**Kick-off: mecanum underride vehicle, 4,500 kg**

Our customer is an integrator who equips assembly halls for heavy machinery. He needs a flat driverless vehicle on mecanum wheels that drives under load stands, carries their loads on its deck and moves in any direction in narrow aisles. He fits each one to a single site, with his own frames and software. Lifting is done by his stations, not by this vehicle. We plan 12 a year.

**Load**
- 4,500 kg, centred, on a usable area of 2,500 x 1,200 mm.
- It may stand on four feet of 100 x 100 mm, anywhere in that area.
- His frames bolt down with M16 screws on two lines 820 mm apart.

**Room and floor**
- The stands leave 500 mm of height and 1,800 mm of width. Parking bays are 3,600 mm long.
- At most 1,800 kg empty, for the hall's lift.
- Indoor concrete, 5 to 40 °C, dusty and damp-mopped. Sills are up to 10 mm high.
- At least 25 mm under the loaded vehicle on a level floor.

**Driving**
- 1 m/s and 0.3 m/s² loaded, forwards and sideways.
- 48 V system, 9 kW of installed drive power.
- Two hours of loaded forward travel between charges. The sites have wireless charging stations of 3.6 kW, 85 kHz, which face one end of the vehicle.

**Safety and service**
- ISO 3691-4: people detected all round, and a stop within reach from every side.
- Battery and power electronics protected to IP54.
- A wheel must come off from the side with the customer's frame in place.
- A dead vehicle must be towable.

**Our shop**
We are a steel fabricator and machine shop. The budget allows one mould for the whole vehicle. Our deburring drum takes nothing over 300 mm long; anything larger costs bench time.

## Design

## What reaches one wheel

I estimate 1,520 kg empty, so 6,020 kg loaded. At 1,700 kg, the estimate's upper end, the loads grow by 3%.

- Four wheels: 6,020 x 9.81 / 4 = 14.8 kN each.
- Six wheels: 9.8 kN each. I size at 10 kN.

A mecanum wheel stands on one small roller at a time, so load per wheel decides the layout.

| Choice | Taken | Rejected, at the brief's limits |
|---|---|---|
| Wheels | Six, 380 mm across | Four: 50% more load. The 500 mm ceiling allows a wheel only some 13% larger |
| Suspension | Each wheel slides vertically on springs | Rigid: a sill under the middle pair can put the whole vehicle on two wheels, 30 kN each. Trailing arm of 250 mm: peak torque works its spring with 414 / 0.25 = 1.7 kN |
| Plan shape | Noses 1,600 wide, middle 1,410 | Full width throughout: the corner scanners would look into our own sides |

## Six treads on a 10 mm sill

Each wheel has two struts, each with a coil spring of 18 N/mm round a die spring of 316 N/mm. Together they give 2 x 334 = 668 N/mm.

- The payload sinks the body by 4,500 x 9.81 / 6 / 668 = 11 mm, half of the 22 mm of bump travel.
- With the middle pair on the sill, the body rises by a third. Those wheels compress another 6.7 mm and carry 10 + 4.5 = 14.5 kN.
- Empty, the die springs are almost free. The coils keep the wheels down through 10 mm of droop.

The slide plate runs on two profile rails with four carriages. The floor contact wanders 54 mm to either side of the wheel's middle, and the struts stand 136 mm inboard of it. The sill therefore twists the slide by 14.5 x 0.190 = 2.8 kN m, and side thrust at peak torque adds 0.4. Carriages 120 mm apart take 3.2 / 0.12 / 2 = 13 kN each, against 36 kN static.

## Nine rollers that make one circle

The rollers lie at 45 degrees, with their axes 152 mm from the axle. Each is 76 mm across, with a crown radius of 347 mm. It hands over 347 x sin 45° x sin 20° = 84 mm from its middle, and the usable crown reaches 87 mm.

Two discs hold each roller's shaft at both ends, in seats open to the rim, so a roller drops in. Each roller has two needle bearings of 30 kN static. Even if one took the whole sill load, the static safety would be 30 / 14.5 = 2.1.

## From motor to floor

Forwards, with 3% rolling resistance assumed, each wheel needs 6,020 x (0.03 x 9.81 + 0.3) x 0.19 / 6 = 113 N m. Sideways I estimate 200 N m.

| | Per wheel |
|---|---|
| Motor, 1.5 kW | 4.8 N m rated, 9.2 peak |
| Through 50:1 at 90% | 216 N m rated, 414 peak |
| Gearbox limits | 450 N m, 20 kN radial, 3 kN m tilting |
| Sill load on the gearbox | 14.5 kN; 14.5 x 0.099 = 1.4 kN m at its bearings, 1.8 with side thrust at peak torque |
| Speed | 3,000 / 50 = 60 rpm, 1.19 m/s |

Six motors make the 9 kW. The gearbox's own bearings carry the wheel, so it needs no outboard support and comes off sideways.

## A frame above the gearboxes

The customer's bolt lines put the two main beams at 410 mm from the middle, directly over the slides. The slide plate's round part rises to 316 mm at full bump, and the beams' underside is at 324. That leaves 120 mm of beam under the deck.

Worst case, half the payload stands at the middle of one beam: 7.4 kN x 1.06 m = 7.8 kN m beside it, at a socket hole, and about 100 MPa in S355. Twelve threaded M16 sockets are welded through both beam walls.

Between the beams, cross tubes, bulkheads and the hatch's ribs leave the 8 mm deck at most 150 mm to span. Over the wheels it lies on 10 mm roofs. In a 6 mm deck I estimate up to 300 MPa under a foot outboard of the beams, against a yield of 355. That is a margin of 1.2, where 1.5 is usual. Deck and hatch are therefore 8 mm thick: where the plate spans alone to the side rails, that gives 300 x (6 / 8)² = 169 MPa and a margin of 2.1, still to be proof-loaded. It costs about 70 kg and 2 mm of height.

## Noses for seeing and stopping

Two 270 degree scanners sit in diagonally opposite corners. Their axes are 725 mm from the middle and the side panels' faces 703, so each looks along one side and one end, through a slot 97 to 140 mm above the floor. A stop button sits on each of the four corner chamfers.

The charging receiver sits in the front control recess. Its two leads pass the steel panel through one slot, because steel between them would heat at 85 kHz.

## Battery, drives and cables

The 51.2 V, 200 Ah battery holds 10.2 kWh. Battery and drives have separate bays, closed by seal-welded bulkheads with sixteen split cable seals. Deck, belly and side panels lie on sealant. The motor tunnels stay open, with IP65 motors.

Past the battery, motor power and signal cables run in separate ducts along the beams. Each motor cable has a slack bow for the wheel's travel.

Bought parts include motors, gearboxes, rails, bearings, die springs, dampers, battery, drives, contactors, scanners and controls.

## Making twelve a year

| Pieces | Material | Process, and what it asks |
|---|---|---|
| Beams, tubes, sills | S355 box section | Sawn and drilled; threaded walls are 6 mm |
| Bulkheads, roofs, deck, side panels | S355 plate | Laser; flat outlines. The deck's 72 screw holes are counterbored |
| Corner covers, control and end panels, trims | DC01, 2 and 3 mm | Laser and folding; one thickness each |
| Bumpers, lugs | S355, 4 and 5 mm | Laser; bumpers folded |
| Seat bases, slide plates | S355, 15 and 20 mm | Laser; both rail or carriage seats milled in one set-up |
| Spring seats, caps, sleeves | C45 | Turned, zinc plated |
| Hubs, discs | 7075-T6 | Turned; milled |
| Roller cores; shafts | C45; hardened shaft steel | Turned; bearing seats ground |
| Roller treads | Polyurethane, 95 Shore A | The one mould: 648 a year, all alike |
| Drive and control plates | 5052-H32, 8 mm | Laser and tapping |
| Bus bars | Copper | Laser, tin plated |
| Bar guard; diffusers | Polycarbonate; acrylic | Cut from sheet; walls and diffusers bent hot |
| Board hoods | PETG | Printed without supports |

Small lugs and grilles go through the drum. Larger exposed edges are broken on the router or by hand.

## Assembly and service

1. Weld, tap and paint the frame.
2. Build rollers, wheels and suspension modules on the bench.
3. Bolt each module to its well wall over six peeled shims, so that the welded wall doesn't twist the rails. Then fit the wheels.
4. Slide in the electrical carriers from the side, and lower the battery through the hatch opening.
5. Fit the noses. Set the strut adjusters with the vehicle on six scales, then close belly, sides and deck.

To change a wheel, jack the vehicle and undo eleven M8 screws. The hatch, about 20 kg, comes off by two loose M8 eye bolts, and the battery leaves through its opening by two lifting eyes of its own.

## Check against the brief

| Target | Verdict |
|---|---|
| 4,500 kg on 2,500 x 1,200 mm | Area met: 1,410 wide and 2,780 between end bulkheads. Strength to be proof-loaded |
| Feet anywhere | Surface met: nothing stands above the deck. Strength to be proof-loaded, also midway on a cross tube: 11 kN x 163 mm / 7.8 cm³ = 230 MPa with hinged ends. Button heads on it would be 3.3 mm proud, so they lie in counterbores 3.5 mm deep. Countersunk heads would need every tapped hole of the welded frame on its centre. A snap-in hatch handle would be 4 mm proud, so the hatch has two tapped holes with flush plugs, for loose lifting eyes |
| M16 on lines 820 apart | Met: sockets 410 to either side |
| 500 high, 1,800 wide, 3,600 long | Met: 452, 1,600 and 3,207 over screw heads |
| 1,800 kg empty | Not shown: 1,520 to 1,700 kg estimated, which may leave only 100. The drawn pieces' masses have to be summed before release. To be weighed |
| 25 mm under the loaded vehicle | On paper under the body: 45 - 3.3 for screw heads - 11 for the springs - about 2 for the treads = about 29 mm. A load at the beams' middle bends them some 2 mm, which leaves 27; to be measured |
| 10 mm sills | Forwards: 17.7 of 22 mm travel used; climbing to be tested. Sideways **missed**: the wheel discs stand 12 mm off the floor, and the roller screws' heads, which reach 180.5 mm from the axle, only 190 - 180.5 = 9.5. The loaded treads take about 2 of that. Question to the buyer: does any route cross a sill sideways, and can that sill get ramps, with a slope worked out from the screw heads' clearance? |
| 1 m/s, 0.3 m/s² | Speed met, 1.19 m/s. Acceleration met forwards on paper; sideways 200 of 216 N m, to be tested |
| 48 V, 9 kW | Met: 6 x 1.5 kW |
| Two hours' travel | About three: 6,020 x 9.81 x 0.03 x 1.19 = 2.1 kW at the wheels, some 2.6 from the battery, using 80% of the charge; to be tested |
| Wireless charging | Receiver fitted; to be tested at a station |
| ISO 3691-4, IP54 | To be tested. Each side has a stop at both ends, 1.56 m from the middle of a long one; if the standard's reach is shorter, the long sides need one more |
| 5 to 40 °C, dust, damp mopping | Open: the closed bays' heat at 40 °C has to be worked out from the drives' and charger's losses. Rails and roller cores are bare steel and need rust protection |
| Wheel off from the side | Met: its screws face outward, and the well's roof is 54 mm above it |
| Towing | To be tested: a separate 24 V pack, plugged into the rear socket, opens the brakes; eye bolts fit the deck sockets. For a level pull these must be swivelling ones, as DIN 580 eyes are rated only to 45° from their thread |
| One mould | Met |

Trade-offs, the first still open:

- The treads bear an estimated 8.5 MPa, which is high for polyurethane. A wheel of 380 mm has no room for more tread, so the vehicle should cross sills slowly and not stand loaded for days. Before the mould is cut, the tread's maker has to confirm pressure, heat and flat spots, or the wheel must grow into the 48 mm left under the ceiling.
- The noses carry a person, but no load foot on their rim.
- The drive bay has no hatch. It is reached through its side panels, or with the deck off.
- The struts can be adjusted only with the deck off.
- The wheel discs' angled seats need deburring by hand.

## Next

Get the buyer's answer on sideways sills. Only the wheels wait for it, and the model that follows has nothing for such sills yet.

design.py (build123d, millimetres) builds the pieces and their assembly, and ends with product, the parts list, where each made piece names the folder of its shop programs. Part 1 of 4:

FILE: design.py
"""A six-wheel mecanum underride vehicle for 4,500 kg. x across, y along, control panel at -y."""
import math

from build123d import *


# ---------------------------------------------------------------- envelope and skin
END, SIDE, HEIGHT = 1600, 800, 452
WAIST = 705  # half width between the noses, so that the corner scanners see along the sides
NOSE_BACK = 1386
OUTER_CHAMFER, INNER_CHAMFER, CORNER_R = 84, 45, 8
GROUND_GAP = 45
SKIN, DECK_T, SEAM = 2, 8, 2
DECK_SINK = 3.5  # the deck screws' heads lie in counterbores this deep, 0.2 under the surface: a rack's foot may stand on them
EDGE_BREAK = 0.3  # on cut edges that a hand meets, before coating: the hub gets it on the lathe and flat covers on the router; folded and frame pieces are drawn with it, and brushed by hand
TOP = HEIGHT - DECK_T
BAND_H = 54
BUMPER_T, BUMPER_TOP = 4, 97
SLOT_TOP = 140  # the scan slot lies between the bumper and this height
BAY_X, BAY_DEPTH, PANEL_T = 283, 50, 3  # the recess for the controls
PANEL_SHIM = 1.6  # a washer between the panel and each post takes up what the welded frame is off
LEG_W = 42
RECESS_X, RECESS_TOP, RECESS_DEPTH = (327, 692), 300, 40
LIGHT_X, LIGHT_Z, LIGHT_H, LIGHT_WRAP, LIGHT_SLIT = 462, 421, 16, 12, 1
LIGHT_WINDOW_H, LIGHT_WINDOW_LAND, DIFFUSER_PLAY = 10, 10, 1  # behind the diffuser
STRIP_W, STRIP_IN, STRIP_BEND_R, STRIP_NOTCH = 12, 10, 25, (20, 6)  # the LED strip and its carrier
STOP_Z, STOP_STROKE, STOP_DISH_D, STOP_RIBS = 302, 5, 14, 8
NOTCH_W, NOTCH_Z = 84, 72
COVER_SCREW_Z = (165, 425)
BACK_SCREW_X, PANEL_SCREW_Y = 738, 1577
SIDE_SCREW_Z, SIDE_SCREW_IN = (69, 422), 32
WING_X, WING_Y, DECK_SEAM_Y = 461, 1000, -150
HATCH_Y, HATCH_W, HATCH_L = -510, 640, 424
HATCH_EYES = [(-230, 0), (230, 0)]  # tapped M8 for loose eye bolts, DIN 580, and closed by flush plugs
STRAP_SCREW = (676, 71)  # low on the wall of each end wheel's well; it takes an antistatic strap where the floor needs one
EARTH_SCREWS = [(669, z) for z in (106, 125)]  # two earthing points above it
FLOOR_SLOTS, FLOOR_SLOT = [(s * x, y) for s in (-1, 1) for x in (68, 157) for y in (1468, 1528)], (38, 16)
CLEAR = {3: 3.4, 4: 4.5, 5: 5.5, 6: 6.6, 8: 9, 10: 11, 12: 13.5, 16: 17.5}  # ISO 273 clearance holes
BUTTON_HOLE = 22.3  # IEC 60947-5-1 hole for 22 mm controls

# ---------------------------------------------------------------- wheels
WHEELBASE, TRACK, WELL = 1187, 1170, 200
WHEEL_R, WHEEL_W = 190, 190
ROLLERS, ROLLER_ANGLE, ROLLER_PITCH_R = 9, 45, 152
ROLLER_R = WHEEL_R - ROLLER_PITCH_R
CROWN_L, CROWN_R, TREAD_EDGE_R, TREAD_LAND = 176, 347, 2, 1
TREAD_COMPOUND = "hot-cast polyurethane 95 Shore A"
CORE_L, CORE_D, CORE_END_D, CORE_BORE = 180, 46, 34, 25  # it tapers with the crown, so that the tread is 15 thick in the middle and 10 at its ends
KEY_GROOVES, KEY_GROOVE_W, KEY_GROOVE_DEPTH = (10, 30, 50), 4, 1.5  # from the core's middle, both ways: they lock the tread along the roller
NEEDLE_BORE, NEEDLE_D, NEEDLE_W, NEEDLE_SINK, NEEDLE_PLAY = 22, 30, 23, 1, 0.04  # machined ring RNA 6903 UU; it runs on the shaft itself
CORE_SEAT_D = NEEDLE_D - 0.02  # ground to N6
THRUST_BORE, THRUST_D, THRUST_T, ROLLER_PLAY = 22.3, 34, 2, 0.5  # a bronze washer at each end of the core
END_WASHER_BORE, END_WASHER_T = 16.3, 2.5
ROLLER_SHIM = (22, 16.1, 0.3)  # DIN 988, picked from 0.1 to 0.5 to fill what the roller leaves between the two lugs
SHAFT_D, SPIGOT_D, SHAFT_THREAD_L, SHAFT_SEAT_W, SHAFT_SEAT_DEPTH, SHAFT_SEAT_GAP, LUG_FLOOR = NEEDLE_BORE, 16, 26, 16.15, 6, 0.5, 7
SHOULDER = CORE_L / 2 + THRUST_T + ROLLER_PLAY / 2  # along a roller, from its middle
SHAFT_END = SHOULDER + END_WASHER_T + SHAFT_SEAT_DEPTH - SHAFT_SEAT_GAP
LUG_FACE = SHOULDER + END_WASHER_T + ROLLER_SHIM[2] / 2
HEAD_FACE = LUG_FACE + SHAFT_SEAT_DEPTH + LUG_FLOOR
SCALLOP_D, SCALLOP_END, SCALLOP_END_D, NOTCH_D = 75, 78, 62, 40
DISC_D, DISC_T, DISC_BORE, DISH_D, DISH_DEPTH = 356, 40, 160, 214, 15
DISC_SCREWS, DISC_PCD, DISC_CBORE_D, DISC_CBORE_DEPTH = 9, 186, 18, 10
DISC_IN = WHEEL_W / 2 - DISC_T
HUB_D, HUB_SPIGOT_L, HUB_BORE, HUB_DISH_D, HUB_STEP, HUB_FLOOR = 212, 10, 146, 124, 50, 40
HUB_THREAD_L, DISC_PLAY, PILOT_PLAY, LEAD_IN = 24, 0.15, 0.05, 1
DOWEL_D, DOWEL_L, DOWEL_DEPTH, DOWEL_TIGHT, DOWEL_PLAY = 8, 20, 11, 0.03, 0.03
FLANGE_D, FLANGE_PCD, FLANGE_HOLES, FLANGE_AT, FLANGE_PILOT_L = 100, 80, 12, 20, 6  # ISO 9409-1-80-11-M8
DIAMOND_L, DIAMOND_LAND, DIAMOND_ANGLE = 9.8, 1.6, 60  # the head of the flange's dowel: it clocks the hub, and gives 0.07 toward and away from the pilot that centres it
DIAMOND_SHANK_D, DIAMOND_SHANK_L = 6, 10  # pressed into the hub up to the head, which is then shut in by the floor of the gearbox's pin hole
CAP_D, CAP_H = 54, 10
CAP_BORE, CAP_RELIEF, CAP_NECK_L, CAP_SPIGOT_L, CAP_WALL, CAP_BARB, CAP_PLAY = 40, 43, 12, 17, 1.5, 0.4, 0.1  # it snaps behind a step in the hub

# ---------------------------------------------------------------- drive, z along the axle from the wheel's middle
RATIO, MOTOR_RATED, MOTOR_PEAK, MOTOR_RPM, EFFICIENCY = 50, 4.8, 9.2, 3000, 0.9
GEAR_D, GEAR_FLANGE_D, GEAR_FLANGE_T, GEAR_PCD, GEAR_SCREWS = 138, 206, 15, 186, 8
ADAPTER_D, MOTOR_AT, GEAR_WALL = 165, -215, (-160, -150)
MOTOR_SQUARE, MOTOR_PILOT, MOTOR_PCD, MOTOR_SHAFT, MOTOR_FLANGE_T, MOTOR_L = 130, 110, 145, 22, 14, 230  # servo frame 130
MOTOR_PLUGS, MOTOR_PLUG_H = (-115, -200), 90  # power and encoder, behind the flange
GEAR_BEARING, GEAR_BEARING_AT = (70, 110, 25), (-27, -87)  # 32014

# ---------------------------------------------------------------- frame
BEAM, BEAM_WALL, BEAM_R, BEAM_X = 120, 6, 12, 410
TUBE, TUBE_WALL, TUBE_R, CROSS_W, VENT_D = 40, 6, 9, 60, 8  # hot-finished sections, thick enough to be tapped M6
CROSS_WALL, CROSS_R = 4, 6  # the cross tubes that take no screws
BULKHEAD_T, ROOF_T, FLOOR_T, FIT_UP, NOTCH_PLAY = 6, 6, 6, 0.2, 0.8
FRAME_X, FRAME_Y, FRAME_Z = WAIST - 2 * SKIN, NOSE_BACK + 2 * SKIN, GROUND_GAP + SKIN
BEAM_IN, BEAM_UNDER, ROOF_UNDER = BEAM_X - BEAM / 2, TOP - BEAM, TOP - ROOF_T
BUMPER_LUG_T = 5
NOSE_Y, FLOOR_Z = FRAME_Y + BULKHEAD_T, GROUND_GAP + BUMPER_LUG_T
SILL_X, SILL_TOP, RAIL_X, EAR_X = 320, FRAME_Z + TUBE, FRAME_X - TUBE / 2, 750
BAY_Y, BAY_L = WHEELBASE / 2, WHEELBASE - 2 * WELL  # the two bays between the wheels
RAIL_L = BAY_L - 2 * BULKHEAD_T
BULKHEAD_Y = [s * y for s in (-1, 1) for y in (WELL + BULKHEAD_T / 2, WHEELBASE - WELL - BULKHEAD_T / 2)]
CROSS_PITCH, END_CROSS_Y = 210, FRAME_Y - CROSS_W / 2 - 8
CROSS_Y = (-1155, -875, 40, *[BAY_Y + k * CROSS_PITCH for k in (-1, 0, 1)], 1155)  # between the beams the deck spans 150 at most: a rack's foot may stand anywhere
POST_X, POST_Y = BAY_X + TUBE / 2, END - 2 * SKIN - TUBE / 2
RIB_FOOT, WELL_ROOF_T, WELL_ROOF_X = 72, 10, WAIST - 15
WELL_WALL_T, WELL_WALL_TOP, SEAT_LEDGE_T, SEAT_LEDGE_W = 10, 365, 8, 80
SOCKET_D, SOCKET_THREAD_L, SOCKET_BEVEL = 25, 30, 2
LEDGE_L, LEDGE_T, LEDGE_LAP, LEDGE_R, LEDGE_TUBE_Y = 500, 10, 16, 10, 232  # so thick that its screws end clear of the cross tubes below
LEDGE_W = 2 * (BEAM_IN + BEAM_R - math.sqrt(BEAM_R**2 - (BEAM_R - LEDGE_T) ** 2))  # its edges meet the beams' corner radii
HATCH_RIB_X, HATCH_RIB_T, HATCH_RIB_H, HATCH_RIB_PLAY = (-150, 0, 150), 8, 40, 3
GASKET_W, GASKET_H, GASKET_GROOVE_W, GASKET_GROOVE_DEPTH = 6, 4, 8, 3  # the hatch lies on the steel beside the groove, and squeezes the gasket by a quarter
BUMPER_LUGS, BUMPER_LUG_W, BUMPER_LUG_L, BUMPER_SCREW_IN = (-600, -250, 250, 600), 40, 45, 30
BUMPER_SIDE_LUG_Y = 1455

# ---------------------------------------------------------------- suspension: (u, v) along the vehicle and up from the axle, z along the axle
# Each wheel slides straight up and down, so neither drive nor brake torque works its springs. Its two struts give 668 N/mm: the payload takes 11 of the bump travel.
BUMP, DROOP = 22, 10  # until the buffers touch
BUFFER_D, BUFFER_H, BUFFER_STUD, BUFFER_U = 25, 20, 12, 68
SEAT_T, SEAT_W, SEAT_SHOULDER, SEAT_TOWER_W, SEAT_TOP, SEAT_FOOT_W, SEAT_RELIEF = 15, 380, 112, 260, 132, 40, 5
SEAT_WINDOW, SEAT_WINDOW_AT = (140, 180), (0, 10)  # the motor moves in it
SEAT_SCREWS = [(u, v) for u in (-175, 175) for v in (-80, 10, 95)]
SEAT_SHIM = (30, 13, 1)  # under each seat screw: peeled until a gauge plate lies on all six within 0.05, so that the welded wall cannot twist the rails
SEAT_KEY_HOLE = 12  # in the well wall, for the key of each rail screw above the sill
SEAT_DOWEL, SEAT_DOWEL_D, SEAT_DOWEL_L, SEAT_SLOT = (0, -110), 10, 24, (20, 10.3)  # the ledge sets the height, and this dowel in its upright slot the place
GUIDE_W, GUIDE_H, GUIDE_L, GUIDE_PITCH, GUIDE_THREAD_L = 23, 22, 260, 60, 12  # profile rail of size 25, ISO 12090-1
CARRIAGE_W, CARRIAGE_L, CARRIAGE_H, CARRIAGE_UNDER, CARRIAGE_PITCH, CARRIAGE_THREAD_L = 48, 84, 40, 5.5, 35, 8
GUIDE_U, CARRIAGE_V, GUIDE_SINK, GUIDE_PLAY, CBORE_D, CBORE_DEPTH = 110, 60, 1, 0.2, 11, 6.5
SLIDE_T, SLIDE_R, HORN_TOP = 20, 104, -66
DAMPER_D, DAMPER_L, DAMPER_NECK, DAMPER_ROD_D, DAMPER_ROD_L = 22, 116, 14, 8, 110
DAMPER_EYE_D, DAMPER_EYE_W, DAMPER_SLEEVE_D, DAMPER_U, DAMPER_V = 20, 10, 14, 152, (85, -92)
STRUT_U, STRUT_OUT, PERCH_TOP, PERCH_T, PERCH_W, PERCH_L, PERCH_HOLE = 161, 25, 130, 20, 52, 55, 30
COIL_D, COIL_WIRE, COIL_TURNS, COIL_FREE, COIL_L = 68, 7, 6, 165, 136  # 18 N/mm: keeps the wheel on the floor down to full droop
LOAD_SPRING_D, LOAD_SPRING_BORE = 49, 26  # ISO 10243, 50 x 127, 316 N/mm: carries the payload
SPRING_PLATE_D, SPRING_PILOT_D, SPRING_PILOT_L, SPRING_SEAT_T, SPRING_SPIGOT_L, SPRING_SPIGOT_D = 70, 53, 5, 4, 6, PERCH_HOLE + 0.04
SPRING_CAP_T, SPRING_NOSE_L, SPRING_BOSS_D, SPRING_BOSS_L, SPRING_CUP_D, SPRING_CUP_DEPTH, SPRING_THREAD_L = 10, 15, 32, 16, 16.5, 5, 28
SLEEVE_D, SLEEVE_BORE, SLEEVE_GAP, WASHER_D, WASHER_T = 25, 13, DROOP + 2, 37, 3
PAD_T, PAD_W, ADJUSTER_L = 20, 44, 45  # the adjusters are set from above with the vehicle on six scales, so that the wheels share the load
SEAT_AT, SEAT_FOOT = BEAM_IN + SEAT_SHIM[2] - TRACK / 2, FRAME_Z + SEAT_LEDGE_T - WHEEL_R
GUIDE_AT = SEAT_AT + SEAT_T - GUIDE_SINK
SLIDE_AT = GUIDE_AT + CARRIAGE_H - GUIDE_SINK
GEAR_BACK = SLIDE_AT + SLIDE_T
SLIDE_TOP, SLIDE_FOOT = BEAM_UNDER - WHEEL_R - BUMP - BUFFER_H, SEAT_FOOT + DROOP + BUFFER_H
DAMPER_REACH = (SLIDE_AT - SEAT_AT - SEAT_T) / 2
SPRING_X = TRACK / 2 + GEAR_BACK + STRUT_OUT
LOAD_SPRING_L, SPRING_TOP = COIL_L - 2 * SPRING_PILOT_L, SPRING_SEAT_T + COIL_L  # from the perch's top
SLEEVE_FOOT = -PERCH_T - SLEEVE_GAP
SLEEVE_L = SPRING_TOP - SPRING_PILOT_L - SPRING_NOSE_L - SLEEVE_FOOT

# ---------------------------------------------------------------- rows of deck screws and holes
BEAM_SCREW_X, BEAM_SCREW_Y = 430, (-970, -570, 354, 885)
SOCKET_Y, FIXING_HOLE = (-1322, -785, -258, -125, 785, 1322), 18
RAIL_SCREW = 371.5  # from the middle of a bay
CROSS_SCREW_X, END_CROSS_SCREW_Y, SEAM_SCREW = (-337, 0, 337), 1365, 17
NOSE_SIDE_SCREW = (785, 1470)
NOSE_SCREWS = [(s * x, y) for s in (-1, 1) for x, y in (NOSE_SIDE_SCREW, (677, 1577), (332, 1577), (RAIL_X, 1405), (485, 1405), (165, 1405))]
WING_SCREWS = [(485, 1015), (RAIL_X, 1015)]
SEAM_SCREWS = [(RAIL_X, DECK_SEAM_Y + s * SEAM_SCREW) for s in (-1, 1)]
LEDGE_SCREWS = [(x, y) for x in (-336, -112, 112, 336) for y in (-230, 230)] + [(-336, 0), (336, 0)]
END_DECK_SCREWS = NOSE_SCREWS + [(s * x, y) for s in (-1, 1) for x, y in WING_SCREWS]
MID_DECK_SCREWS = (
    [(x, y) for x in CROSS_SCREW_X for y in (-END_CROSS_SCREW_Y, DECK_SEAM_Y - SEAM_SCREW, DECK_SEAM_Y + SEAM_SCREW, END_CROSS_SCREW_Y)]
    + [(s * BEAM_SCREW_X, y) for s in (-1, 1) for y in BEAM_SCREW_Y]
    + [(s * RAIL_X, y) for s in (-1, 1) for y in (-BAY_Y - RAIL_SCREW, BAY_Y - RAIL_SCREW, BAY_Y + RAIL_SCREW)]
    + [(s * x, y) for s in (-1, 1) for x, y in SEAM_SCREWS])
HATCH_SCREWS = [(x, HATCH_Y + y) for x, y in LEDGE_SCREWS]
BELLY_SILL_Y = (100, 600, 1090, 1340)
BELLY_SCREWS = [(s * SILL_X, y) for s in (-1, 1) for y in BELLY_SILL_Y] + [(s * RAIL_X, BAY_Y + e * RAIL_SCREW) for s in (-1, 1) for e in (-1, 1)]

# ---------------------------------------------------------------- controls, (x, z) on the panel
SPEAKER_AT, SPEAKER_W, SPEAKER_PITCH, SPEAKER_HOLE, SPEAKER_FLANGE_T = (-186, 362), 116, 90, 92, 3
GRILLE_D, GRILLE_HOLE, GRILLE_PITCH = 92, 6, 9
KEY_AT, SWITCH_AT = (-98, 384), (-4, 374)
SCREEN_AT, SCREEN_W, SCREEN_H, SCREEN_PITCH, SCREEN_CUT, SCREEN_FLANGE_T = (-24, 245), 156, 112, (142, 98), (124, 84), 3
STATUS_AT, STATUS_SIZE, STATUS_PITCH = (-195, 222), (120, 58, 18), 90
CHARGE_AT, CHARGE_SIZE, CHARGE_PITCH, CHARGE_PLUGS = (180, 292), (164, 222, 30), (130, 190), [(-18, 55), (18, 55)]
RELEASE_AT = (61, 362)  # on the rear panel
PLUG_HOLE = 20
ANTENNA_AT, ANTENNA_POST, ANTENNA_TIP, ANTENNA_OUT, ANTENNA_TAB = (532, 218), -128, 98, 34, 17
ANTENNA_SCREWS = [(0, ANTENNA_TAB), (ANTENNA_POST, ANTENNA_TAB)]
SCANNER_W, SCANNER_BASE_H, SCANNER_H, SCANNER_BACK, SCANNER_LIFT, SCANNER_SCREW_H, SCANNER_SCREW_Y = 80, 48, 95, 46, 7, 36, 18
BRACKET_T, BRACKET_L, BRACKET_H, BRACKET_PITCH = 3, 60, 52, 44
SCANNER_SHIM = (10, 5.1, 1)  # DIN 988 at each screw, picked from 0.5 to 1.5 to fill what the scanner leaves between the folded cheeks
BRACKET_W = SCANNER_W + 2 * (SCANNER_SHIM[2] + BRACKET_T)

# ---------------------------------------------------------------- electrics
BATTERY_SIZE, BATTERY_FOOT, BATTERY_PITCH = (500, 380, 270), 560, (532, 300)
BATTERY_EYE_PITCH, EYE_D, EYE_BORE = 400, 45, 25  # DIN 580 M10
TRAY_T, TRAY_W, TRAY_LIP, TRAY_SCREW_Y = 4, 680, 40, 110
CONTROL_Y, CONTROL_L, CONTROL_T, CONTROL_REACH, CONTROL_SCREW_Y, UNIT_L = -840, 250, 8, 450, 113, 160
UNITS = {"radio": (-295, 70, 35), "computer": (-175, 130, 60), "safety": (-25, 130, 100), "converter": (100, 80, 55), "charger": (235, 150, 110), "backup": (385, 110, 110)}  # x, width, height
UNIT_EAR, EAR_T, PLUG_H = 16, 3, 18
POWER_Y, POWER_L, POWER_T, POWER_SCREW_Y = 600, 750, 8, (-340, -100, 100, 340)
DRIVE_X, DRIVE_Y, DRIVE_SIZE = 230, (480, 640, 800), (150, 100, 55)
DRIVE_PLUGS = {"plus": (-55, 15), "minus": (-55, -15), "motor": (5, 0), "encoder": (55, 0), "in": (30, -35), "out": (30, 35), "chopper": (-20, 35)}
BAR_X, BAR_W, BAR_T, BAR_Z, BAR_LUG, CABLE_LUG_H = 45, 30, 10, 60, 22, 24
FUSE_Y, FUSE_PITCH, CONTACTOR_Y, CONTACTOR_PITCH, CONTACTOR_FEET, FUSE_FEET, INSULATOR_Y = 305, 62, 404, 40, 78, 50, 868
PRECHARGE_AT, RELAY_AT, PRECHARGE_SIZE, RESISTOR_X, RESISTOR_SIZE = (150, 330), (225, 320), (50, 70, 30), 122, (50, 100, 30)
DRIVE_LUG, MAIN_LUG = (6, 8, 2, 20), (8, 16, 4, 20)  # screw, cable, the palm's thickness, from screw to cable
PLAIN_WASHER, CONICAL_WASHER = {6: (17, 6.4, 3), 8: (21, 8.4, 4)}, {6: (14, 6.4, 1.5), 8: (18, 8.4, 2)}  # DIN 7349 and DIN 6796, under each screw that clamps copper
GUARD_W, GUARD_Y, GUARD_H, GUARD_R, GUARD_SEAM, GUARD_LIDS, GUARD_LID_GAP = 184, (228, 894), 170, 6, 0.5, 3, 1
GUARD_POST, GUARD_SLOT_PLAY = (82, -18), 2  # from the middle of a lid
MAIN_LANE, NEAR_LANE, FAR_LANE, THIN_LANE = 245, 225, 240, 215  # the heights at which cables pass the guard
GROMMET_X, GROMMET_Z, GROMMET_W, GROMMET_H, GROMMET_WALL = (70, 310), 362, 40, 70, 3
LANE = 15  # three lanes of cables pass each grommet and seal, this far above one another
BATTERY_LANE = (-5, 13)
DRIVE_SEAL_Z = MAIN_LANE - BATTERY_LANE[1]
# The bores of the bulkheads' cable seals, one for each cable: outward and upward from the seal's middle, and the cable's diameter
MOTOR_BORES = {"power": (9, -LANE, 13), "encoder": (13, LANE, 7)}
DUCT_BORES = {**MOTOR_BORES, "duct 1": (4, LANE, 8), "duct 2": (-5, LANE, 7), "duct 3": (-14, LANE, 7)}
SEAL_BORES = {
    "battery": {"main": (*BATTERY_LANE, MAIN_LUG[1])}, "motor": MOTOR_BORES, "duct": DUCT_BORES, "drive": {**DUCT_BORES, "middle power": (-9, -LANE, 13), "middle encoder": (0, 0, 7)},
    "signal": {"trunk": (-9, -LANE, 8), "scanner": (9, -LANE, 8), "screen": (-9, 0, 6), "status": (9, 0, 5), "key": (-9, LANE, 5), "speaker": (9, LANE, 5)},
    "charge": {"pad 1": (9, 0, 8), "pad 2": (9, -LANE, 8), "antenna": (9, LANE + 6, 5), "switch": (-9, BATTERY_LANE[1], 5)},
    "trunk": {"rear": (9, LANE, 8), "release": (-9, 0, 7)}, "scanner": {"rear": (9, LANE, 8)}}
TIE_Z, TIE_D = 308, 8  # a cable tie through this hole holds the cables in the grommet above it
DUCT_W, DUCT_L, DUCT_BACK, DUCT_LIP, DUCT_Z, DUCT_SCREW_Y, DUCT_SCREW_H = 60, 400, 32, 15, (338, 371), 160, 24
DUCTS = [(HATCH_Y, DUCT_Z[0]), (HATCH_Y, DUCT_Z[1]), (POWER_Y, DUCT_Z[1])]  # on each beam: power below, signals above
BOARD_Z, BOARD_W, BOARD_H, BOARD_T, BOARD_PITCH, SPACER_L = 230, 110, 70, 1.6, (100, 60), 10
BOARD_PLUGS = {"trunk": (0, 26), "light left": (-42, 12), "light right": (42, 12), "stop left": (-42, -12), "stop right": (42, -12)}
HOOD_WALL, HOOD_PLAY, HOOD_GAP, HOOD_LATCH, HEADER_H = 2, 2, 0.6, 1.5, 8
HOOD_WINDOWS = {"trunk": (21, 13), "light": (17.5, 10), "stop": (12, 13)}  # round a Micro-Fit 3.0 plug and its latch; mated, it stands 5.6 proud of the hood
CLIP_POST_L, CLIP_T, CLIP_W, CLIP_REACH, CLIP_SQUEEZE = 60, 2, 8, 12, 0.2
RUN_POSTS, STOP_POSTS, LIGHT_POST, TRUNK_POST = [(100, BOARD_Z), (260, BOARD_Z)], [(460, BOARD_Z), (590, 300)], (370, 380), (CLIP_REACH, 300)  # (x, z) on an end bulkhead
CLIP_POSTS = [(s * x, z) for s in (-1, 1) for x, z in (*RUN_POSTS, *STOP_POSTS, LIGHT_POST)] + [TRUNK_POST]

LOW = (Align.CENTER, Align.CENTER, Align.MIN)
HIGH = (Align.CENTER, Align.CENTER, Align.MAX)


# ================================================================ outlines and sketches that pieces share
def grid(w, h, at=(0, 0)):
    return [(at[0] + s * w / 2, at[1] + e * h / 2) for s in (-1, 1) for e in (-1, 1)]


def ring(pcd, count, start=0):
    return [(pcd / 2 * math.cos(a), pcd / 2 * math.sin(a)) for a in (math.radians(start + 360 * k / count) for k in range(count))]


def both(half):
    """An outline's first half, continued through its mirror image."""
    return half + [(-x, y) for x, y in reversed(half)]


def toward(a, b, distance):
    p = Vector(a) + (Vector(b) - Vector(a)).normalized() * distance
    return p.X, p.Y


def inset(line, by):
    """An open line moved to its left."""
    points = [Vector(p) for p in line]
    left = [Vector(0, 0, 1).cross(b - a).normalized() for a, b in zip(points, points[1:])]
    moved = [p + (m + n) * (by / (1 + m.dot(n))) for p, m, n in zip(points, left[:1] + left, left + left[-1:])]
    return [(p.X, p.Y) for p in moved]


def folded(line, t, r):
    """The section of a sheet whose outside follows the line, with inside radius r."""
    inner = inset(line, t)
    with BuildSketch() as section:
        with BuildLine():
            for points, radius in ((line, r + t), (inner, r)):
                start = points[0]
                for a, corner, b in zip(points, points[1:], points[2:]):
                    reach = radius * math.tan(math.radians((Vector(corner) - Vector(a)).get_angle(Vector(b) - Vector(corner))) / 2)
                    leg = Line(start, toward(corner, a, reach))
                    start = TangentArc(leg @ 1, toward(corner, b, reach), tangent=leg % 1) @ 1
                Line(start, points[-1])
            Line(line[0], inner[0])
            Line(line[-1], inner[-1])
        make_face()
    return section.sketch


def cut_edges(part):
    """The edges round both sides of a folded sheet: from its two largest faces, on through its bends."""
    rims = {face: face.outer_wire().edges() for face in part.faces()}
    sides = sorted(rims, key=lambda f: f.area)[-2:]
    for face in sides:
        for edge in rims[face]:
            sides += [f for f in rims if f not in sides and edge in rims[f] and f.normal_at(edge @ 0.5).dot(face.normal_at(edge @ 0.5)) > 0.99]
    edges = [e for f in sides for e in rims[f]]
    return [e for e in edges if edges.count(e) == 1]


def outline(*points):
    with BuildSketch() as shape:
        with BuildLine():
            Polyline(*points, close=True)
        make_face()
    face = shape.sketch.face()
    return face if face.normal_at().Z > 0 else -face


def turned(*points):
    """A half section from (radius, z) points, to be revolved about Z."""
    return Plane.XZ * outline(*points)


def discs(points, d):
    with BuildSketch() as spots:
        with Locations(*points):
            Circle(d / 2)
    return spots.sketch


def box_section(w, h, wall, r):
    with BuildSketch() as section:
        RectangleRounded(w, h, r)
        RectangleRounded(w - 2 * wall, h - 2 * wall, r - wall, mode=Mode.SUBTRACT)
    return section.sketch


def facing(at, way):
    return Plane(origin=at, z_dir=way).location


CORNER = [(WAIST, NOSE_BACK), (SIDE - INNER_CHAMFER, NOSE_BACK), (SIDE, NOSE_BACK + INNER_CHAMFER), (SIDE, END - OUTER_CHAMFER), (SIDE - OUTER_CHAMFER, END)]
COVER_LINE = inset(CORNER + [(BAY_X, END)], SKIN)
TRIM_LINE = [toward(CORNER[1], CORNER[2], 5), *CORNER[2:], (BAY_X, END)]
LIGHT_LINE = [toward(CORNER[2], CORNER[1], LIGHT_WRAP), *CORNER[2:], (LIGHT_X, END)]
DIFFUSER_LINE = [toward(LIGHT_LINE[0], CORNER[2], DIFFUSER_PLAY), *CORNER[2:], (LIGHT_X + DIFFUSER_PLAY, END)]
STRIP_LINE = inset([toward(CORNER[2], CORNER[1], LIGHT_WRAP + 10), *CORNER[2:], (LIGHT_X - 20, END)], STRIP_IN)
STRIP_CARRIER_LINE = inset(STRIP_LINE, SKIN)
BUMPER_LINE = both([(FRAME_X + 1, NOSE_BACK), *CORNER[1:]])
RECESS_LINE = [(RECESS_X[0] - SKIN, END - 2 * SKIN), (RECESS_X[0] - SKIN, END - RECESS_DEPTH - 2 * SKIN),
               (RECESS_X[1] + SKIN, END - RECESS_DEPTH - 2 * SKIN), (RECESS_X[1] + SKIN, END - 2 * SKIN)]
PANEL_LINE = both([(BAY_X - PANEL_SHIM, SKIN - BAY_DEPTH), (BAY_X - PANEL_SHIM, PANEL_T)])
BRACKET_LINE = both([(-BRACKET_W / 2, BRACKET_H), (-BRACKET_W / 2, 0)])
TRAY_LINE = both([(-BATTERY_SIZE[1] / 2 - 3 * TRAY_T, TRAY_LIP), (-BATTERY_SIZE[1] / 2 - 3 * TRAY_T, 0)])
DUCT_LINE = [(-DUCT_W, DUCT_LIP), (-DUCT_W, 0), (0, 0), (0, DUCT_BACK)]
CHAMFER_FACE = Plane(origin=(SIDE - OUTER_CHAMFER / 2, END - OUTER_CHAMFER / 2, 0), x_dir=(-1, 1, 0), z_dir=(1, 1, 0))  # y is up
SCANNER_PLACE = Location(CHAMFER_FACE.from_local_coords((0, FLOOR_Z + FLOOR_T, -SCANNER_BACK)), (0, 0, 135))  # it looks along its -y
BRACKET_SCREWS = [tuple((SCANNER_PLACE * Pos(s * BRACKET_PITCH / 2, 0, 0)).position)[:2] for s in (-1, 1)]
LUG_PLACES = [Location((x, END - BUMPER_T, 0), (0, 0, 180)) for x in BUMPER_LUGS] + [Location((s * (SIDE - BUMPER_T), BUMPER_SIDE_LUG_Y, 0), (0, 0, s * 90)) for s in (-1, 1)]
BUMPER_SCREWS = [tuple((p * Pos(0, BUMPER_SCREW_IN, 0)).position)[:2] for p in LUG_PLACES]
DISC_HOLES, GEAR_HOLES = ring(DISC_PCD, DISC_SCREWS, 180 / DISC_SCREWS), ring(GEAR_PCD, GEAR_SCREWS)
FLANGE_DOWEL, *FLANGE_SCREWS = ring(FLANGE_PCD, FLANGE_HOLES)
MOTOR_HOLES, DISC_DOWEL = ring(MOTOR_PCD, 4, 45), (DISC_PCD / 2, 0)
GUIDE_HOLES = [(0, k * GUIDE_PITCH) for k in range(-2, 3)]
GUIDE_SCREWS = [(s * GUIDE_U, v) for s in (-1, 1) for _, v in GUIDE_HOLES]
CARRIAGES = grid(2 * GUIDE_U, 2 * CARRIAGE_V)
CARRIAGE_SCREWS = [p for at in CARRIAGES for p in grid(CARRIAGE_PITCH, CARRIAGE_PITCH, at)]
BUFFERS = [facing((s * BUFFER_U, v, SLIDE_T / 2), (0, e, 0)) for v, e in ((SLIDE_TOP, 1), (SLIDE_FOOT, -1)) for s in (-1, 1)]
# name, side, y, the rollers' hand, the wheel's turn
STATIONS = [("front left", -1, -WHEELBASE, -1, 25), ("front right", 1, -WHEELBASE, 1, 0), ("middle left", -1, 0, 1, -3),
            ("middle right", 1, 0, -1, 0), ("rear left", -1, WHEELBASE, 1, 0), ("rear right", 1, WHEELBASE, -1, 0)]
SPRING_Y = [k * WHEELBASE + e * STRUT_U for k in (-1, 0, 1) for e in (-1, 1)]
BAR_HOLES = [(0, y + s * BAR_LUG) for y in DRIVE_Y for s in (-1, 1)]
BAR_ENDS, LINK_ENDS = (CONTACTOR_Y + CONTACTOR_PITCH / 2, INSULATOR_Y), (FUSE_Y + FUSE_PITCH / 2, CONTACTOR_Y - CONTACTOR_PITCH / 2)


def ear_holes(w, length, at=(0, 0)):
    """Screw holes in the two ears of a bought unit: one each on a narrow unit, else two."""
    return sorted(set(grid(w - 30 if w > 80 else 0, length + UNIT_EAR, at)))


CONTROL_UNIT_SCREWS = [ear_holes(w, UNIT_L, (x, CONTROL_Y)) for x, w, _ in UNITS.values()]
POWER_UNIT_SCREWS = (
    [ear_holes(*DRIVE_SIZE[:2], (s * DRIVE_X, y)) for y in DRIVE_Y for s in (-1, 1)]
    + [ear_holes(*RESISTOR_SIZE[:2], (s * RESISTOR_X, y)) for y in DRIVE_Y for s in (-1, 1)]
    + [ear_holes(*PRECHARGE_SIZE[:2], at) for at in (PRECHARGE_AT, RELAY_AT)]
    + [[(BAR_X + e * FUSE_FEET / 2, FUSE_Y) for e in (-1, 1)]]
    + [[(s * BAR_X + x, CONTACTOR_Y + y) for x, y in ring(CONTACTOR_FEET, 2, 40)] for s in (-1, 1)])
TRAY_SCREWS = grid(2 * SILL_X, 2 * TRAY_SCREW_Y, (0, HATCH_Y))
CONTROL_SCREWS = grid(2 * SILL_X, 2 * CONTROL_SCREW_Y, (0, CONTROL_Y))
POWER_SCREWS = [(s * SILL_X, POWER_Y + y) for s in (-1, 1) for y in POWER_SCREW_Y]
POWER_TOP = SILL_TOP + POWER_T
GUARD_LINE = both([(-GUARD_SEAM / 2, GUARD_Y[1]), (-GUARD_W / 2, GUARD_Y[1]), (-GUARD_W / 2, GUARD_Y[0])])
GUARD_LID_L = (GUARD_Y[1] - GUARD_Y[0]) / GUARD_LIDS
GUARD_LID_Y = [GUARD_Y[0] + (k + 0.5) * GUARD_LID_L for k in range(GUARD_LIDS)]
GUARD_POSTS = [(s * GUARD_POST[0], y + GUARD_POST[1]) for y in GUARD_LID_Y for s in (-1, 1)]


# ================================================================ welded frame
def make_main_beam(side):
    with BuildPart() as beam:
        extrude(Plane.XZ * box_section(BEAM, BEAM, BEAM_WALL, BEAM_R), FRAME_Y, both=True)
        with Locations(*[(side * (BEAM_SCREW_X - BEAM_X), y, BEAM / 2) for y in BEAM_SCREW_Y]):
            Hole(6 / 2, BEAM_WALL)
        with Locations(*[(0, y) for y in SOCKET_Y]):
            Hole(SOCKET_D / 2)
        with Locations(*[(side * (SPRING_X - BEAM_X), y) for y in SPRING_Y]):  # the adjusters and their key pass through both walls
            Hole(CLEAR[16] / 2)
        with Locations(*[facing((-side * BEAM / 2, y + s * DUCT_SCREW_Y, z + DUCT_SCREW_H - TOP + BEAM / 2), (-side, 0, 0)) for y, z in DUCTS for s in (-1, 1)]):
            Hole(5 / 2, BEAM_WALL)
    return beam.part


def make_deck_socket():
    """Welded into both walls of a beam. It takes an M16 eye bolt, DIN 580, or a superstructure's screw."""
    with BuildPart() as socket:
        Cylinder((SOCKET_D - FIT_UP) / 2, BEAM, align=HIGH)
        chamfer(socket.edges().filter_by(GeomType.CIRCLE), SOCKET_BEVEL)
        Hole(16 / 2, SOCKET_THREAD_L)
    return socket.part


def make_cross_tube():
    with BuildPart() as tube:
        extrude(Plane.YZ * box_section(CROSS_W, TUBE, CROSS_WALL, CROSS_R), BEAM_IN, both=True)
        with Locations((0, 0, -TUBE / 2)):  # lets the air out while the ends are welded shut
            Hole(VENT_D / 2, CROSS_WALL)
    return tube.part


def make_tapped_cross_tube(rows):
    with BuildPart() as tube:
        extrude(Plane.YZ * box_section(CROSS_W, TUBE, TUBE_WALL, TUBE_R), BEAM_IN, both=True)
        with Locations(*[(x, y, TUBE / 2) for x in CROSS_SCREW_X for y in rows]):
            Hole(6 / 2, TUBE_WALL)
    return tube.part


def make_end_cross_tube():
    return make_tapped_cross_tube([END_CROSS_SCREW_Y - END_CROSS_Y])


def make_seam_cross_tube():
    return make_tapped_cross_tube([-SEAM_SCREW, SEAM_SCREW])


def make_sill():
    with BuildPart() as sill:
        extrude(Plane.XZ * box_section(TUBE, TUBE, TUBE_WALL, TUBE_R), FRAME_Y, both=True)
        with Locations(*[(0, y, TUBE / 2) for x, y in TRAY_SCREWS + CONTROL_SCREWS + POWER_SCREWS if x > 0]):
            Hole(6 / 2, TUBE_WALL)
        with Locations(*[(0, s * y, -TUBE / 2) for y in BELLY_SILL_Y for s in (-1, 1)]):
            Hole(6 / 2, TUBE_WALL)
    return sill.part


def make_side_rail():
    """Takes the deck and a side panel; turned over, the belly plate and a side panel."""
    with BuildPart() as rail:
        extrude(Plane.XZ * box_section(TUBE, TUBE, TUBE_WALL, TUBE_R), RAIL_L / 2, both=True)
        with Locations(*[(0, s * RAIL_SCREW, TUBE / 2) for s in (-1, 1)]):
            Hole(6 / 2, TUBE_WALL)
        with Locations(*[facing((TUBE / 2, s * (BAY_L / 2 - SIDE_SCREW_IN), SIDE_SCREW_Z[1] - TOP + TUBE / 2), (1, 0, 0)) for s in (-1, 1)]):
            Hole(6 / 2, TUBE_WALL)
    return rail.part


def grommet_holes(*places):
    with BuildSketch() as holes:
        with Locations(*[(s * x, z) for x, z in places for s in (-1, 1)]):
            SlotOverall(GROMMET_H + 2 * GROMMET_WALL, GROMMET_W + 2 * GROMMET_WALL, rotation=90)
    return holes.sketch


def make_bulkhead(inner_z=GROMMET_Z):
    """With its four cable seals it shuts a battery or drive bay off from the wheels and the motors' tunnel."""
    with BuildPart() as wall:
        with BuildSketch():
            with Locations((0, (FRAME_Z + TOP) / 2)):
                Rectangle(2 * FRAME_X, TOP - FRAME_Z)
            with Locations((-BEAM_X, TOP), (BEAM_X, TOP)):
                RectangleRounded(BEAM + 2 * NOTCH_PLAY, 2 * BEAM, BEAM_R, mode=Mode.SUBTRACT)
            with Locations((-SILL_X, FRAME_Z), (SILL_X, FRAME_Z)):
                RectangleRounded(TUBE + 2 * NOTCH_PLAY, 2 * TUBE, TUBE_R, mode=Mode.SUBTRACT)
            add(grommet_holes((GROMMET_X[0], inner_z), (GROMMET_X[1], GROMMET_Z)), mode=Mode.SUBTRACT)
        extrude(amount=BULKHEAD_T)
    return wall.part


def make_drive_bulkhead():
    """The battery's cables pass it low, and run level into the bar guard."""
    return make_bulkhead(DRIVE_SEAL_Z)


def make_end_bulkhead():
    with BuildPart() as wall:
        with BuildSketch():
            add(outline(*both([(FRAME_X, FRAME_Z), (FRAME_X, SLOT_TOP), (EAR_X, SLOT_TOP), (EAR_X, ROOF_UNDER)])))
            add(grommet_holes((GROMMET_X[0], GROMMET_Z)), mode=Mode.SUBTRACT)
            add(discs([(s * GROMMET_X[0], TIE_Z) for s in (-1, 1)], TIE_D), mode=Mode.SUBTRACT)
        extrude(amount=BULKHEAD_T)
        chamfer(wall.edges().filter_by(Plane.XY).filter_by(GeomType.LINE).filter_by(lambda e: abs(e.center().X) >= FRAME_X or e.center().Y < SLOT_TOP), EDGE_BREAK)
        with Locations(*[(s * x, z) for s in (-1, 1) for x, z in [STRAP_SCREW, *[(BACK_SCREW_X, z) for z in COVER_SCREW_Z]]]):
            Hole(6 / 2)
        with Locations(*CLIP_POSTS, *[(s * x, z) for s in (-1, 1) for x, z in EARTH_SCREWS]):
            Hole(4 / 2)
        with Locations(*grid(*BOARD_PITCH, (0, BOARD_Z))):
            Hole(3 / 2)
    return wall.part


def make_well_roof(length, holes):
    """Carries a rack's foot over a wheel. It is welded along three edges: to the beam and two bulkheads."""
    with BuildPart() as roof:
        with Locations((BEAM_X + BEAM / 2, 0)):
            Box(WELL_ROOF_X - BEAM_X - BEAM / 2, length, WELL_ROOF_T, align=(Align.MIN, Align.CENTER, Align.CENTER))
        chamfer(roof.edges().filter_by(Axis.Y).group_by(Axis.X)[-1], EDGE_BREAK)
        with Locations(*holes):
            Hole(6 / 2)
    return roof.part


END_WELL_L = FRAME_Y - WHEELBASE + WELL
END_WELL_Y = FRAME_Y - END_WELL_L / 2


def make_end_well_roof():
    return make_well_roof(END_WELL_L, [(x, y - END_WELL_Y) for x, y in WING_SCREWS])


def make_middle_well_roof():
    return make_well_roof(2 * WELL, SEAM_SCREWS)


def motor_window():
    with BuildSketch() as window:
        with Locations(SEAT_WINDOW_AT):
            RectangleRounded(*SEAT_WINDOW, 10)
    return window.sketch


def make_well_wall(length):
    """Carries a wheel module. It is welded along all four edges: to the beam, the sill and two bulkheads. The axle is at its origin."""
    with BuildPart() as wall:
        with BuildSketch():
            with Locations((-WELL, FRAME_Z - WHEEL_R)):
                Rectangle(length, WELL_WALL_TOP - FRAME_Z, align=(Align.MIN, Align.MIN))
            add(motor_window(), mode=Mode.SUBTRACT)
            with Locations(SEAT_DOWEL):
                SlotOverall(*SEAT_SLOT, rotation=90, mode=Mode.SUBTRACT)
        extrude(amount=WELL_WALL_T / 2, both=True)
        with Locations(*SEAT_SCREWS):
            Hole(CLEAR[12] / 2)
        with Locations(*[(u, v) for u, v in GUIDE_SCREWS if WHEEL_R + v > SILL_TOP]):
            Hole(SEAT_KEY_HOLE / 2)
    return wall.part


def make_end_well_wall():
    return make_well_wall(END_WELL_L)


def make_middle_well_wall():
    return make_well_wall(2 * WELL)


def make_seat_ledge():
    """The wheel module stands on it while it is screwed fast, and the droop buffers meet it."""
    with BuildPart() as ledge:
        Box(SEAT_W, SEAT_LEDGE_W, SEAT_LEDGE_T, align=(Align.CENTER, Align.MAX, Align.MIN))
        fillet(ledge.edges().filter_by(Axis.Z).group_by(Axis.Y)[0], 10)
    return ledge.part


def make_spring_pad():
    """The nut of a strut's adjuster, under the beam."""
    with BuildPart() as pad:
        with BuildSketch():
            RectangleRounded(PAD_W, PAD_W, 6)
        extrude(amount=-PAD_T)
        Hole(16 / 2)
    return pad.part


def make_nose_roof():
    with BuildPart() as roof:
        extrude(outline(*inset(both(CORNER[1:]), 2 * SKIN + 1)[1:-1], (-EAR_X, FRAME_Y), (EAR_X, FRAME_Y)), ROOF_T)
        chamfer(roof.edges().filter_by(Plane.XY).filter_by(lambda e: e.center().Y > FRAME_Y + EDGE_BREAK), EDGE_BREAK)
        with Locations(*NOSE_SCREWS):
            Hole(6 / 2)
    return roof.part


def make_nose_floor():
    with BuildPart() as floor:
        with BuildSketch():
            add(outline(*inset(both(CORNER[1:]), BUMPER_T + 2)[1:-1], (-EAR_X, NOSE_Y), (EAR_X, NOSE_Y)))
            with Locations(*FLOOR_SLOTS):
                RectangleRounded(*FLOOR_SLOT, 3, mode=Mode.SUBTRACT)
        extrude(amount=FLOOR_T)
        chamfer(floor.edges().filter_by(Plane.XY).filter_by(lambda e: e.center().Y > NOSE_Y + EDGE_BREAK), EDGE_BREAK)
        with Locations(*BUMPER_SCREWS, *BRACKET_SCREWS):
            Hole(6 / 2)
    return floor.part


def make_nose_rib():
    """Cut back at the scan slot; the window passes the cables to the corners."""
    reach, foot = POST_Y - TUBE / 2 - NOSE_Y, FLOOR_Z + FLOOR_T
    with BuildPart() as rib:
        with BuildSketch():
            add(outline((0, foot), (RIB_FOOT, foot), (RIB_FOOT, SLOT_TOP), (reach, SLOT_TOP), (reach, ROOF_UNDER), (0, ROOF_UNDER)))
            with Locations((reach / 2 - 6, (SLOT_TOP + ROOF_UNDER) / 2)):
                RectangleRounded(100, 230, 20, mode=Mode.SUBTRACT)
        extrude(amount=ROOF_T / 2, both=True)
    return rib.part

def make_nose_post():
    """Tapped in front for the corner cover, and on both sides for the panel."""
    with BuildPart() as post:
        extrude(Plane.XY.offset(SLOT_TOP) * box_section(TUBE, TUBE, TUBE_WALL, TUBE_R), ROOF_UNDER - SLOT_TOP)
        with Locations(*[facing((0, TUBE / 2, z), (0, 1, 0)) for z in COVER_SCREW_Z]):
            Hole(6 / 2, TUBE_WALL)
        with Locations(*[facing((s * TUBE / 2, PANEL_SCREW_Y - POST_Y, z), (s, 0, 0)) for s in (-1, 1) for z in COVER_SCREW_Z]):
            Hole(6 / 2, TUBE_WALL)
    return post.part


# ================================================================ deck, sides and belly
def make_end_deck():
    wing = [(WING_X + SEAM / 2, NOSE_BACK - SEAM / 2), (WING_X + SEAM / 2, WING_Y + SEAM / 2), (WAIST, WING_Y + SEAM / 2)]
    with BuildPart() as deck:
        with BuildSketch() as plan:
            add(outline(*both(wing + CORNER)))
            fillet(plan.vertices().filter_by(lambda v: abs(v.X) > WAIST + 1), CORNER_R)
        extrude(amount=DECK_T)
        with Locations(*[(x, y, DECK_T) for x, y in END_DECK_SCREWS]):
            CounterBoreHole(CLEAR[6] / 2, CBORE_D / 2, DECK_SINK)
    return deck.part


def make_middle_deck(end):
    """end: -1 for the front plate with the battery hatch, 1 for the rear plate."""
    tongue_x, tongue_y, wing_y, seam = WING_X - SEAM / 2, NOSE_BACK - 1.5 * SEAM, WING_Y - SEAM / 2, DECK_SEAM_Y + end * SEAM / 2
    mine = lambda points: [(x, y) for x, y in points if (y - DECK_SEAM_Y) * end > 0]
    with BuildPart() as deck:
        with BuildSketch():
            add(outline(*both([(WAIST, seam), (WAIST, end * wing_y), (tongue_x, end * wing_y), (tongue_x, end * tongue_y)])))
            if end < 0:
                with Locations((0, HATCH_Y)):
                    RectangleRounded(HATCH_W + 2 * SEAM, HATCH_L + 2 * SEAM, 3 + SEAM, mode=Mode.SUBTRACT)
        extrude(amount=DECK_T)
        with Locations(*[(x, y, DECK_T) for x, y in mine(MID_DECK_SCREWS + HATCH_SCREWS)]):
            CounterBoreHole(CLEAR[6] / 2, CBORE_D / 2, DECK_SINK)
        with Locations(*mine([(s * BEAM_X, y) for s in (-1, 1) for y in SOCKET_Y])):
            Hole(FIXING_HOLE / 2)
    return deck.part


def make_front_deck():
    return make_middle_deck(-1)


def make_rear_deck():
    return make_middle_deck(1)


def make_hatch():
    with BuildPart() as hatch:
        with BuildSketch():
            RectangleRounded(HATCH_W, HATCH_L, 3)
        extrude(amount=DECK_T)
        with Locations(*HATCH_EYES):
            Hole(8 / 2)
    return hatch.part


def make_hatch_rib():
    """Stitch welded under the hatch, from lap to lap. Its upper edge is y = 0."""
    half = HATCH_L / 2 - LEDGE_LAP - HATCH_RIB_PLAY
    with BuildPart() as rib:
        with BuildSketch():
            add(outline(*both([(half, 0), (half, -HATCH_RIB_H / 2), (half - HATCH_RIB_H, -HATCH_RIB_H)])))
        extrude(amount=HATCH_RIB_T / 2, both=True)
    return rib.part


def gasket_band(width):
    """A band round the hatch's opening, in the middle of the lap."""
    return box_section(HATCH_W - LEDGE_LAP + width, HATCH_L - LEDGE_LAP + width, width, LEDGE_R + (LEDGE_LAP + width) / 2)


def make_hatch_ledge():
    """Welded to both beams and two cross tubes; the front deck is screwed on to place it while it is tacked."""
    with BuildPart() as ledge:
        with BuildSketch():
            Rectangle(LEDGE_W, LEDGE_L)
            RectangleRounded(HATCH_W - 2 * LEDGE_LAP, HATCH_L - 2 * LEDGE_LAP, LEDGE_R, mode=Mode.SUBTRACT)
        extrude(amount=LEDGE_T)
        extrude(Plane.XY.offset(LEDGE_T) * gasket_band(GASKET_GROOVE_W), -GASKET_GROOVE_DEPTH, mode=Mode.SUBTRACT)
        with Locations(*LEDGE_SCREWS):
            Hole(6 / 2)
    return ledge.part


def make_hatch_gasket():
    with BuildPart() as gasket:
        extrude(gasket_band(GASKET_W), GASKET_H)
    return gasket.part


def make_side_panel():
    with BuildPart() as panel:
        with Locations((0, (FRAME_Z + TOP) / 2)):
            Box(BAY_L, TOP - FRAME_Z, SKIN, align=LOW)
        with Locations(*[(s * (BAY_L / 2 - SIDE_SCREW_IN), z) for s in (-1, 1) for z in SIDE_SCREW_Z]):
            Hole(CLEAR[6] / 2)
    return panel.part


def make_side_band():
    """A rubbing strip along a side panel's edge, which is at y = 0."""
    with BuildPart() as band:
        Box(BAY_L, BAND_H, SKIN, align=(Align.CENTER, Align.MAX, Align.MIN))
        with Locations(*[(s * (BAY_L / 2 - SIDE_SCREW_IN), SIDE_SCREW_Z[1] - TOP) for s in (-1, 1)]):
            Hole(CLEAR[6] / 2)
    return band.part


def make_belly_plate():
    well_x = BEAM_X + BEAM / 2
    with BuildPart() as belly:
        extrude(outline(*both([(well_x, SEAM / 2), (well_x, WELL), (FRAME_X, WELL), (FRAME_X, WHEELBASE - WELL), (well_x, WHEELBASE - WELL), (well_x, NOSE_Y)])), SKIN)
        with Locations(*BELLY_SCREWS):
            Hole(CLEAR[6] / 2)
    return belly.part


# ================================================================ noses, drawn at the +y end; side -1 is the mirrored piece
def make_corner_cover(side, brushed=True):
    with BuildPart() as cover:
        extrude(Plane.XY.offset(SLOT_TOP) * folded(COVER_LINE, SKIN, CORNER_R - 2 * SKIN), TOP - SLOT_TOP, dir=(0, 0, 1))
        with Locations((sum(RECESS_X) / 2, END, RECESS_TOP)):
            Box(RECESS_X[1] - RECESS_X[0], 8 * SKIN, RECESS_TOP, align=HIGH, mode=Mode.SUBTRACT)
        for a, b in zip(LIGHT_LINE[1:], LIGHT_LINE[2:]):  # a window in each face, clear of the bends
            window = [toward(a, b, LIGHT_WINDOW_LAND), toward(b, a, LIGHT_WINDOW_LAND)]
            extrude(Plane.XY.offset(LIGHT_Z) * outline(*window, *reversed(inset(window, 3 * SKIN))), LIGHT_WINDOW_H / 2, both=True, mode=Mode.SUBTRACT)
        with Locations(CHAMFER_FACE.location * Pos(0, STOP_Z)):
            Hole(BUTTON_HOLE / 2, 3 * SKIN)
        with Locations(*[facing((x, y, z), (0, 1, 0)) for x, y in ((POST_X, END), (BACK_SCREW_X, NOSE_BACK)) for z in COVER_SCREW_Z]):
            Hole(CLEAR[6] / 2, 3 * SKIN)
        if brushed:
            chamfer(cut_edges(cover.part), EDGE_BREAK)
        if side < 0:
            mirror(about=Plane.YZ, mode=Mode.REPLACE)
    return cover.part


def make_corner_trim(side, brushed=True):
    with BuildPart() as trim:
        extrude(Plane.XY.offset(SLOT_TOP) * folded(TRIM_LINE, SKIN, CORNER_R - SKIN), TOP - SLOT_TOP, dir=(0, 0, 1))
        with Locations((BAY_X + LEG_W, END, TOP - BAND_H)):
            Box(SIDE, END, HEIGHT, align=(Align.MIN, Align.CENTER, Align.MAX), mode=Mode.SUBTRACT)
        extrude(Plane.XY.offset(LIGHT_Z) * outline(*inset(LIGHT_LINE, -SKIN), *reversed(inset(LIGHT_LINE, 4 * SKIN))), LIGHT_H / 2, both=True, mode=Mode.SUBTRACT)
        with Locations((0, CORNER[2][1], LIGHT_Z)):  # a slit from the slot to the end lets the strips above and below it fold alike
            Box(2 * END, 2 * INNER_CHAMFER, LIGHT_SLIT, align=(Align.CENTER, Align.MAX, Align.CENTER), mode=Mode.SUBTRACT)
        with Locations(*[facing((POST_X, END, z), (0, 1, 0)) for z in COVER_SCREW_Z]):
            Hole(CLEAR[6] / 2, 3 * SKIN)
        if brushed:
            chamfer(cut_edges(trim.part), EDGE_BREAK)
        if side < 0:
            mirror(about=Plane.YZ, mode=Mode.REPLACE)
    return trim.part


def make_diffuser():
    with BuildPart() as diffuser:
        extrude(folded(DIFFUSER_LINE, SKIN, CORNER_R - SKIN), (LIGHT_H - DIFFUSER_PLAY) / 2, both=True)
    return diffuser.part


def make_strip_carrier():
    """Hangs from the nose roof and holds a light strip behind the windows, facing out. It is turned over for the other corner."""
    half = ROOF_UNDER - LIGHT_Z
    with BuildPart() as carrier:
        extrude(folded(STRIP_CARRIER_LINE, SKIN, STRIP_BEND_R), half, both=True)
        with Locations(*[(*NOSE_SIDE_SCREW, s * half) for s in (-1, 1)]):  # room for a deck screw's tap
            Box(STRIP_NOTCH[0], STRIP_NOTCH[0], 2 * STRIP_NOTCH[1], mode=Mode.SUBTRACT)
    return carrier.part


def make_recess(antenna=False, brushed=True):
    """Welded behind a corner cover's opening; it reaches 20 above the opening's edge."""
    with BuildPart() as recess:
        extrude(Plane.XY.offset(SLOT_TOP) * folded(RECESS_LINE, SKIN, SKIN), RECESS_TOP + 20 - SLOT_TOP, dir=(0, 0, 1))
        if antenna:
            x, z = sum(RECESS_X) - ANTENNA_AT[0], ANTENNA_AT[1]
            with Locations(facing((x, RECESS_LINE[1][1], z), (0, 1, 0))):
                Hole(12 / 2, 2 * SKIN)
            with Locations(*[facing((x - u, RECESS_LINE[1][1], z + v), (0, 1, 0)) for u, v in ANTENNA_SCREWS]):
                Hole(CLEAR[4] / 2, 2 * SKIN)
        if brushed:
            chamfer(cut_edges(recess.part), EDGE_BREAK)
    return recess.part


def make_antenna_recess(brushed=True):
    return make_recess(antenna=True, brushed=brushed)


def make_bumper(brushed=True):
    with BuildPart() as bumper:
        extrude(Plane.XY.offset(GROUND_GAP) * folded(BUMPER_LINE, BUMPER_T, CORNER_R - BUMPER_T), BUMPER_TOP - GROUND_GAP, dir=(0, 0, 1))
        with Locations(*[Location((s * CHAMFER_FACE.origin.X, CHAMFER_FACE.origin.Y, BUMPER_TOP), (0, 0, -s * 45)) for s in (-1, 1)]):  # one of them shows the scanner's display
            Box(NOTCH_W, 3 * BUMPER_T, 2 * (BUMPER_TOP - NOTCH_Z), mode=Mode.SUBTRACT)
        if brushed:
            chamfer(cut_edges(bumper.part), EDGE_BREAK)
    return bumper.part


def make_bumper_lug():
    with BuildPart() as lug:
        Box(BUMPER_LUG_W, BUMPER_LUG_L, BUMPER_LUG_T, align=(Align.CENTER, Align.MIN, Align.MIN))
        chamfer(lug.edges().filter_by(Axis.Z).group_by(Axis.Y)[-1], 8)
        with Locations((0, BUMPER_SCREW_IN)):
            Hole(CLEAR[6] / 2)
    return lug.part


STATUS_SCREWS = [(STATUS_AT[0] + s * STATUS_PITCH / 2, STATUS_AT[1]) for s in (-1, 1)]
CHARGE_GLANDS = [(CHARGE_AT[0] + x, CHARGE_AT[1] + z) for x, z in CHARGE_PLUGS]
SPEAKER_SCREWS, SCREEN_SCREWS, CHARGE_SCREWS = grid(SPEAKER_PITCH, SPEAKER_PITCH, SPEAKER_AT), grid(*SCREEN_PITCH, SCREEN_AT), grid(*CHARGE_PITCH, CHARGE_AT)
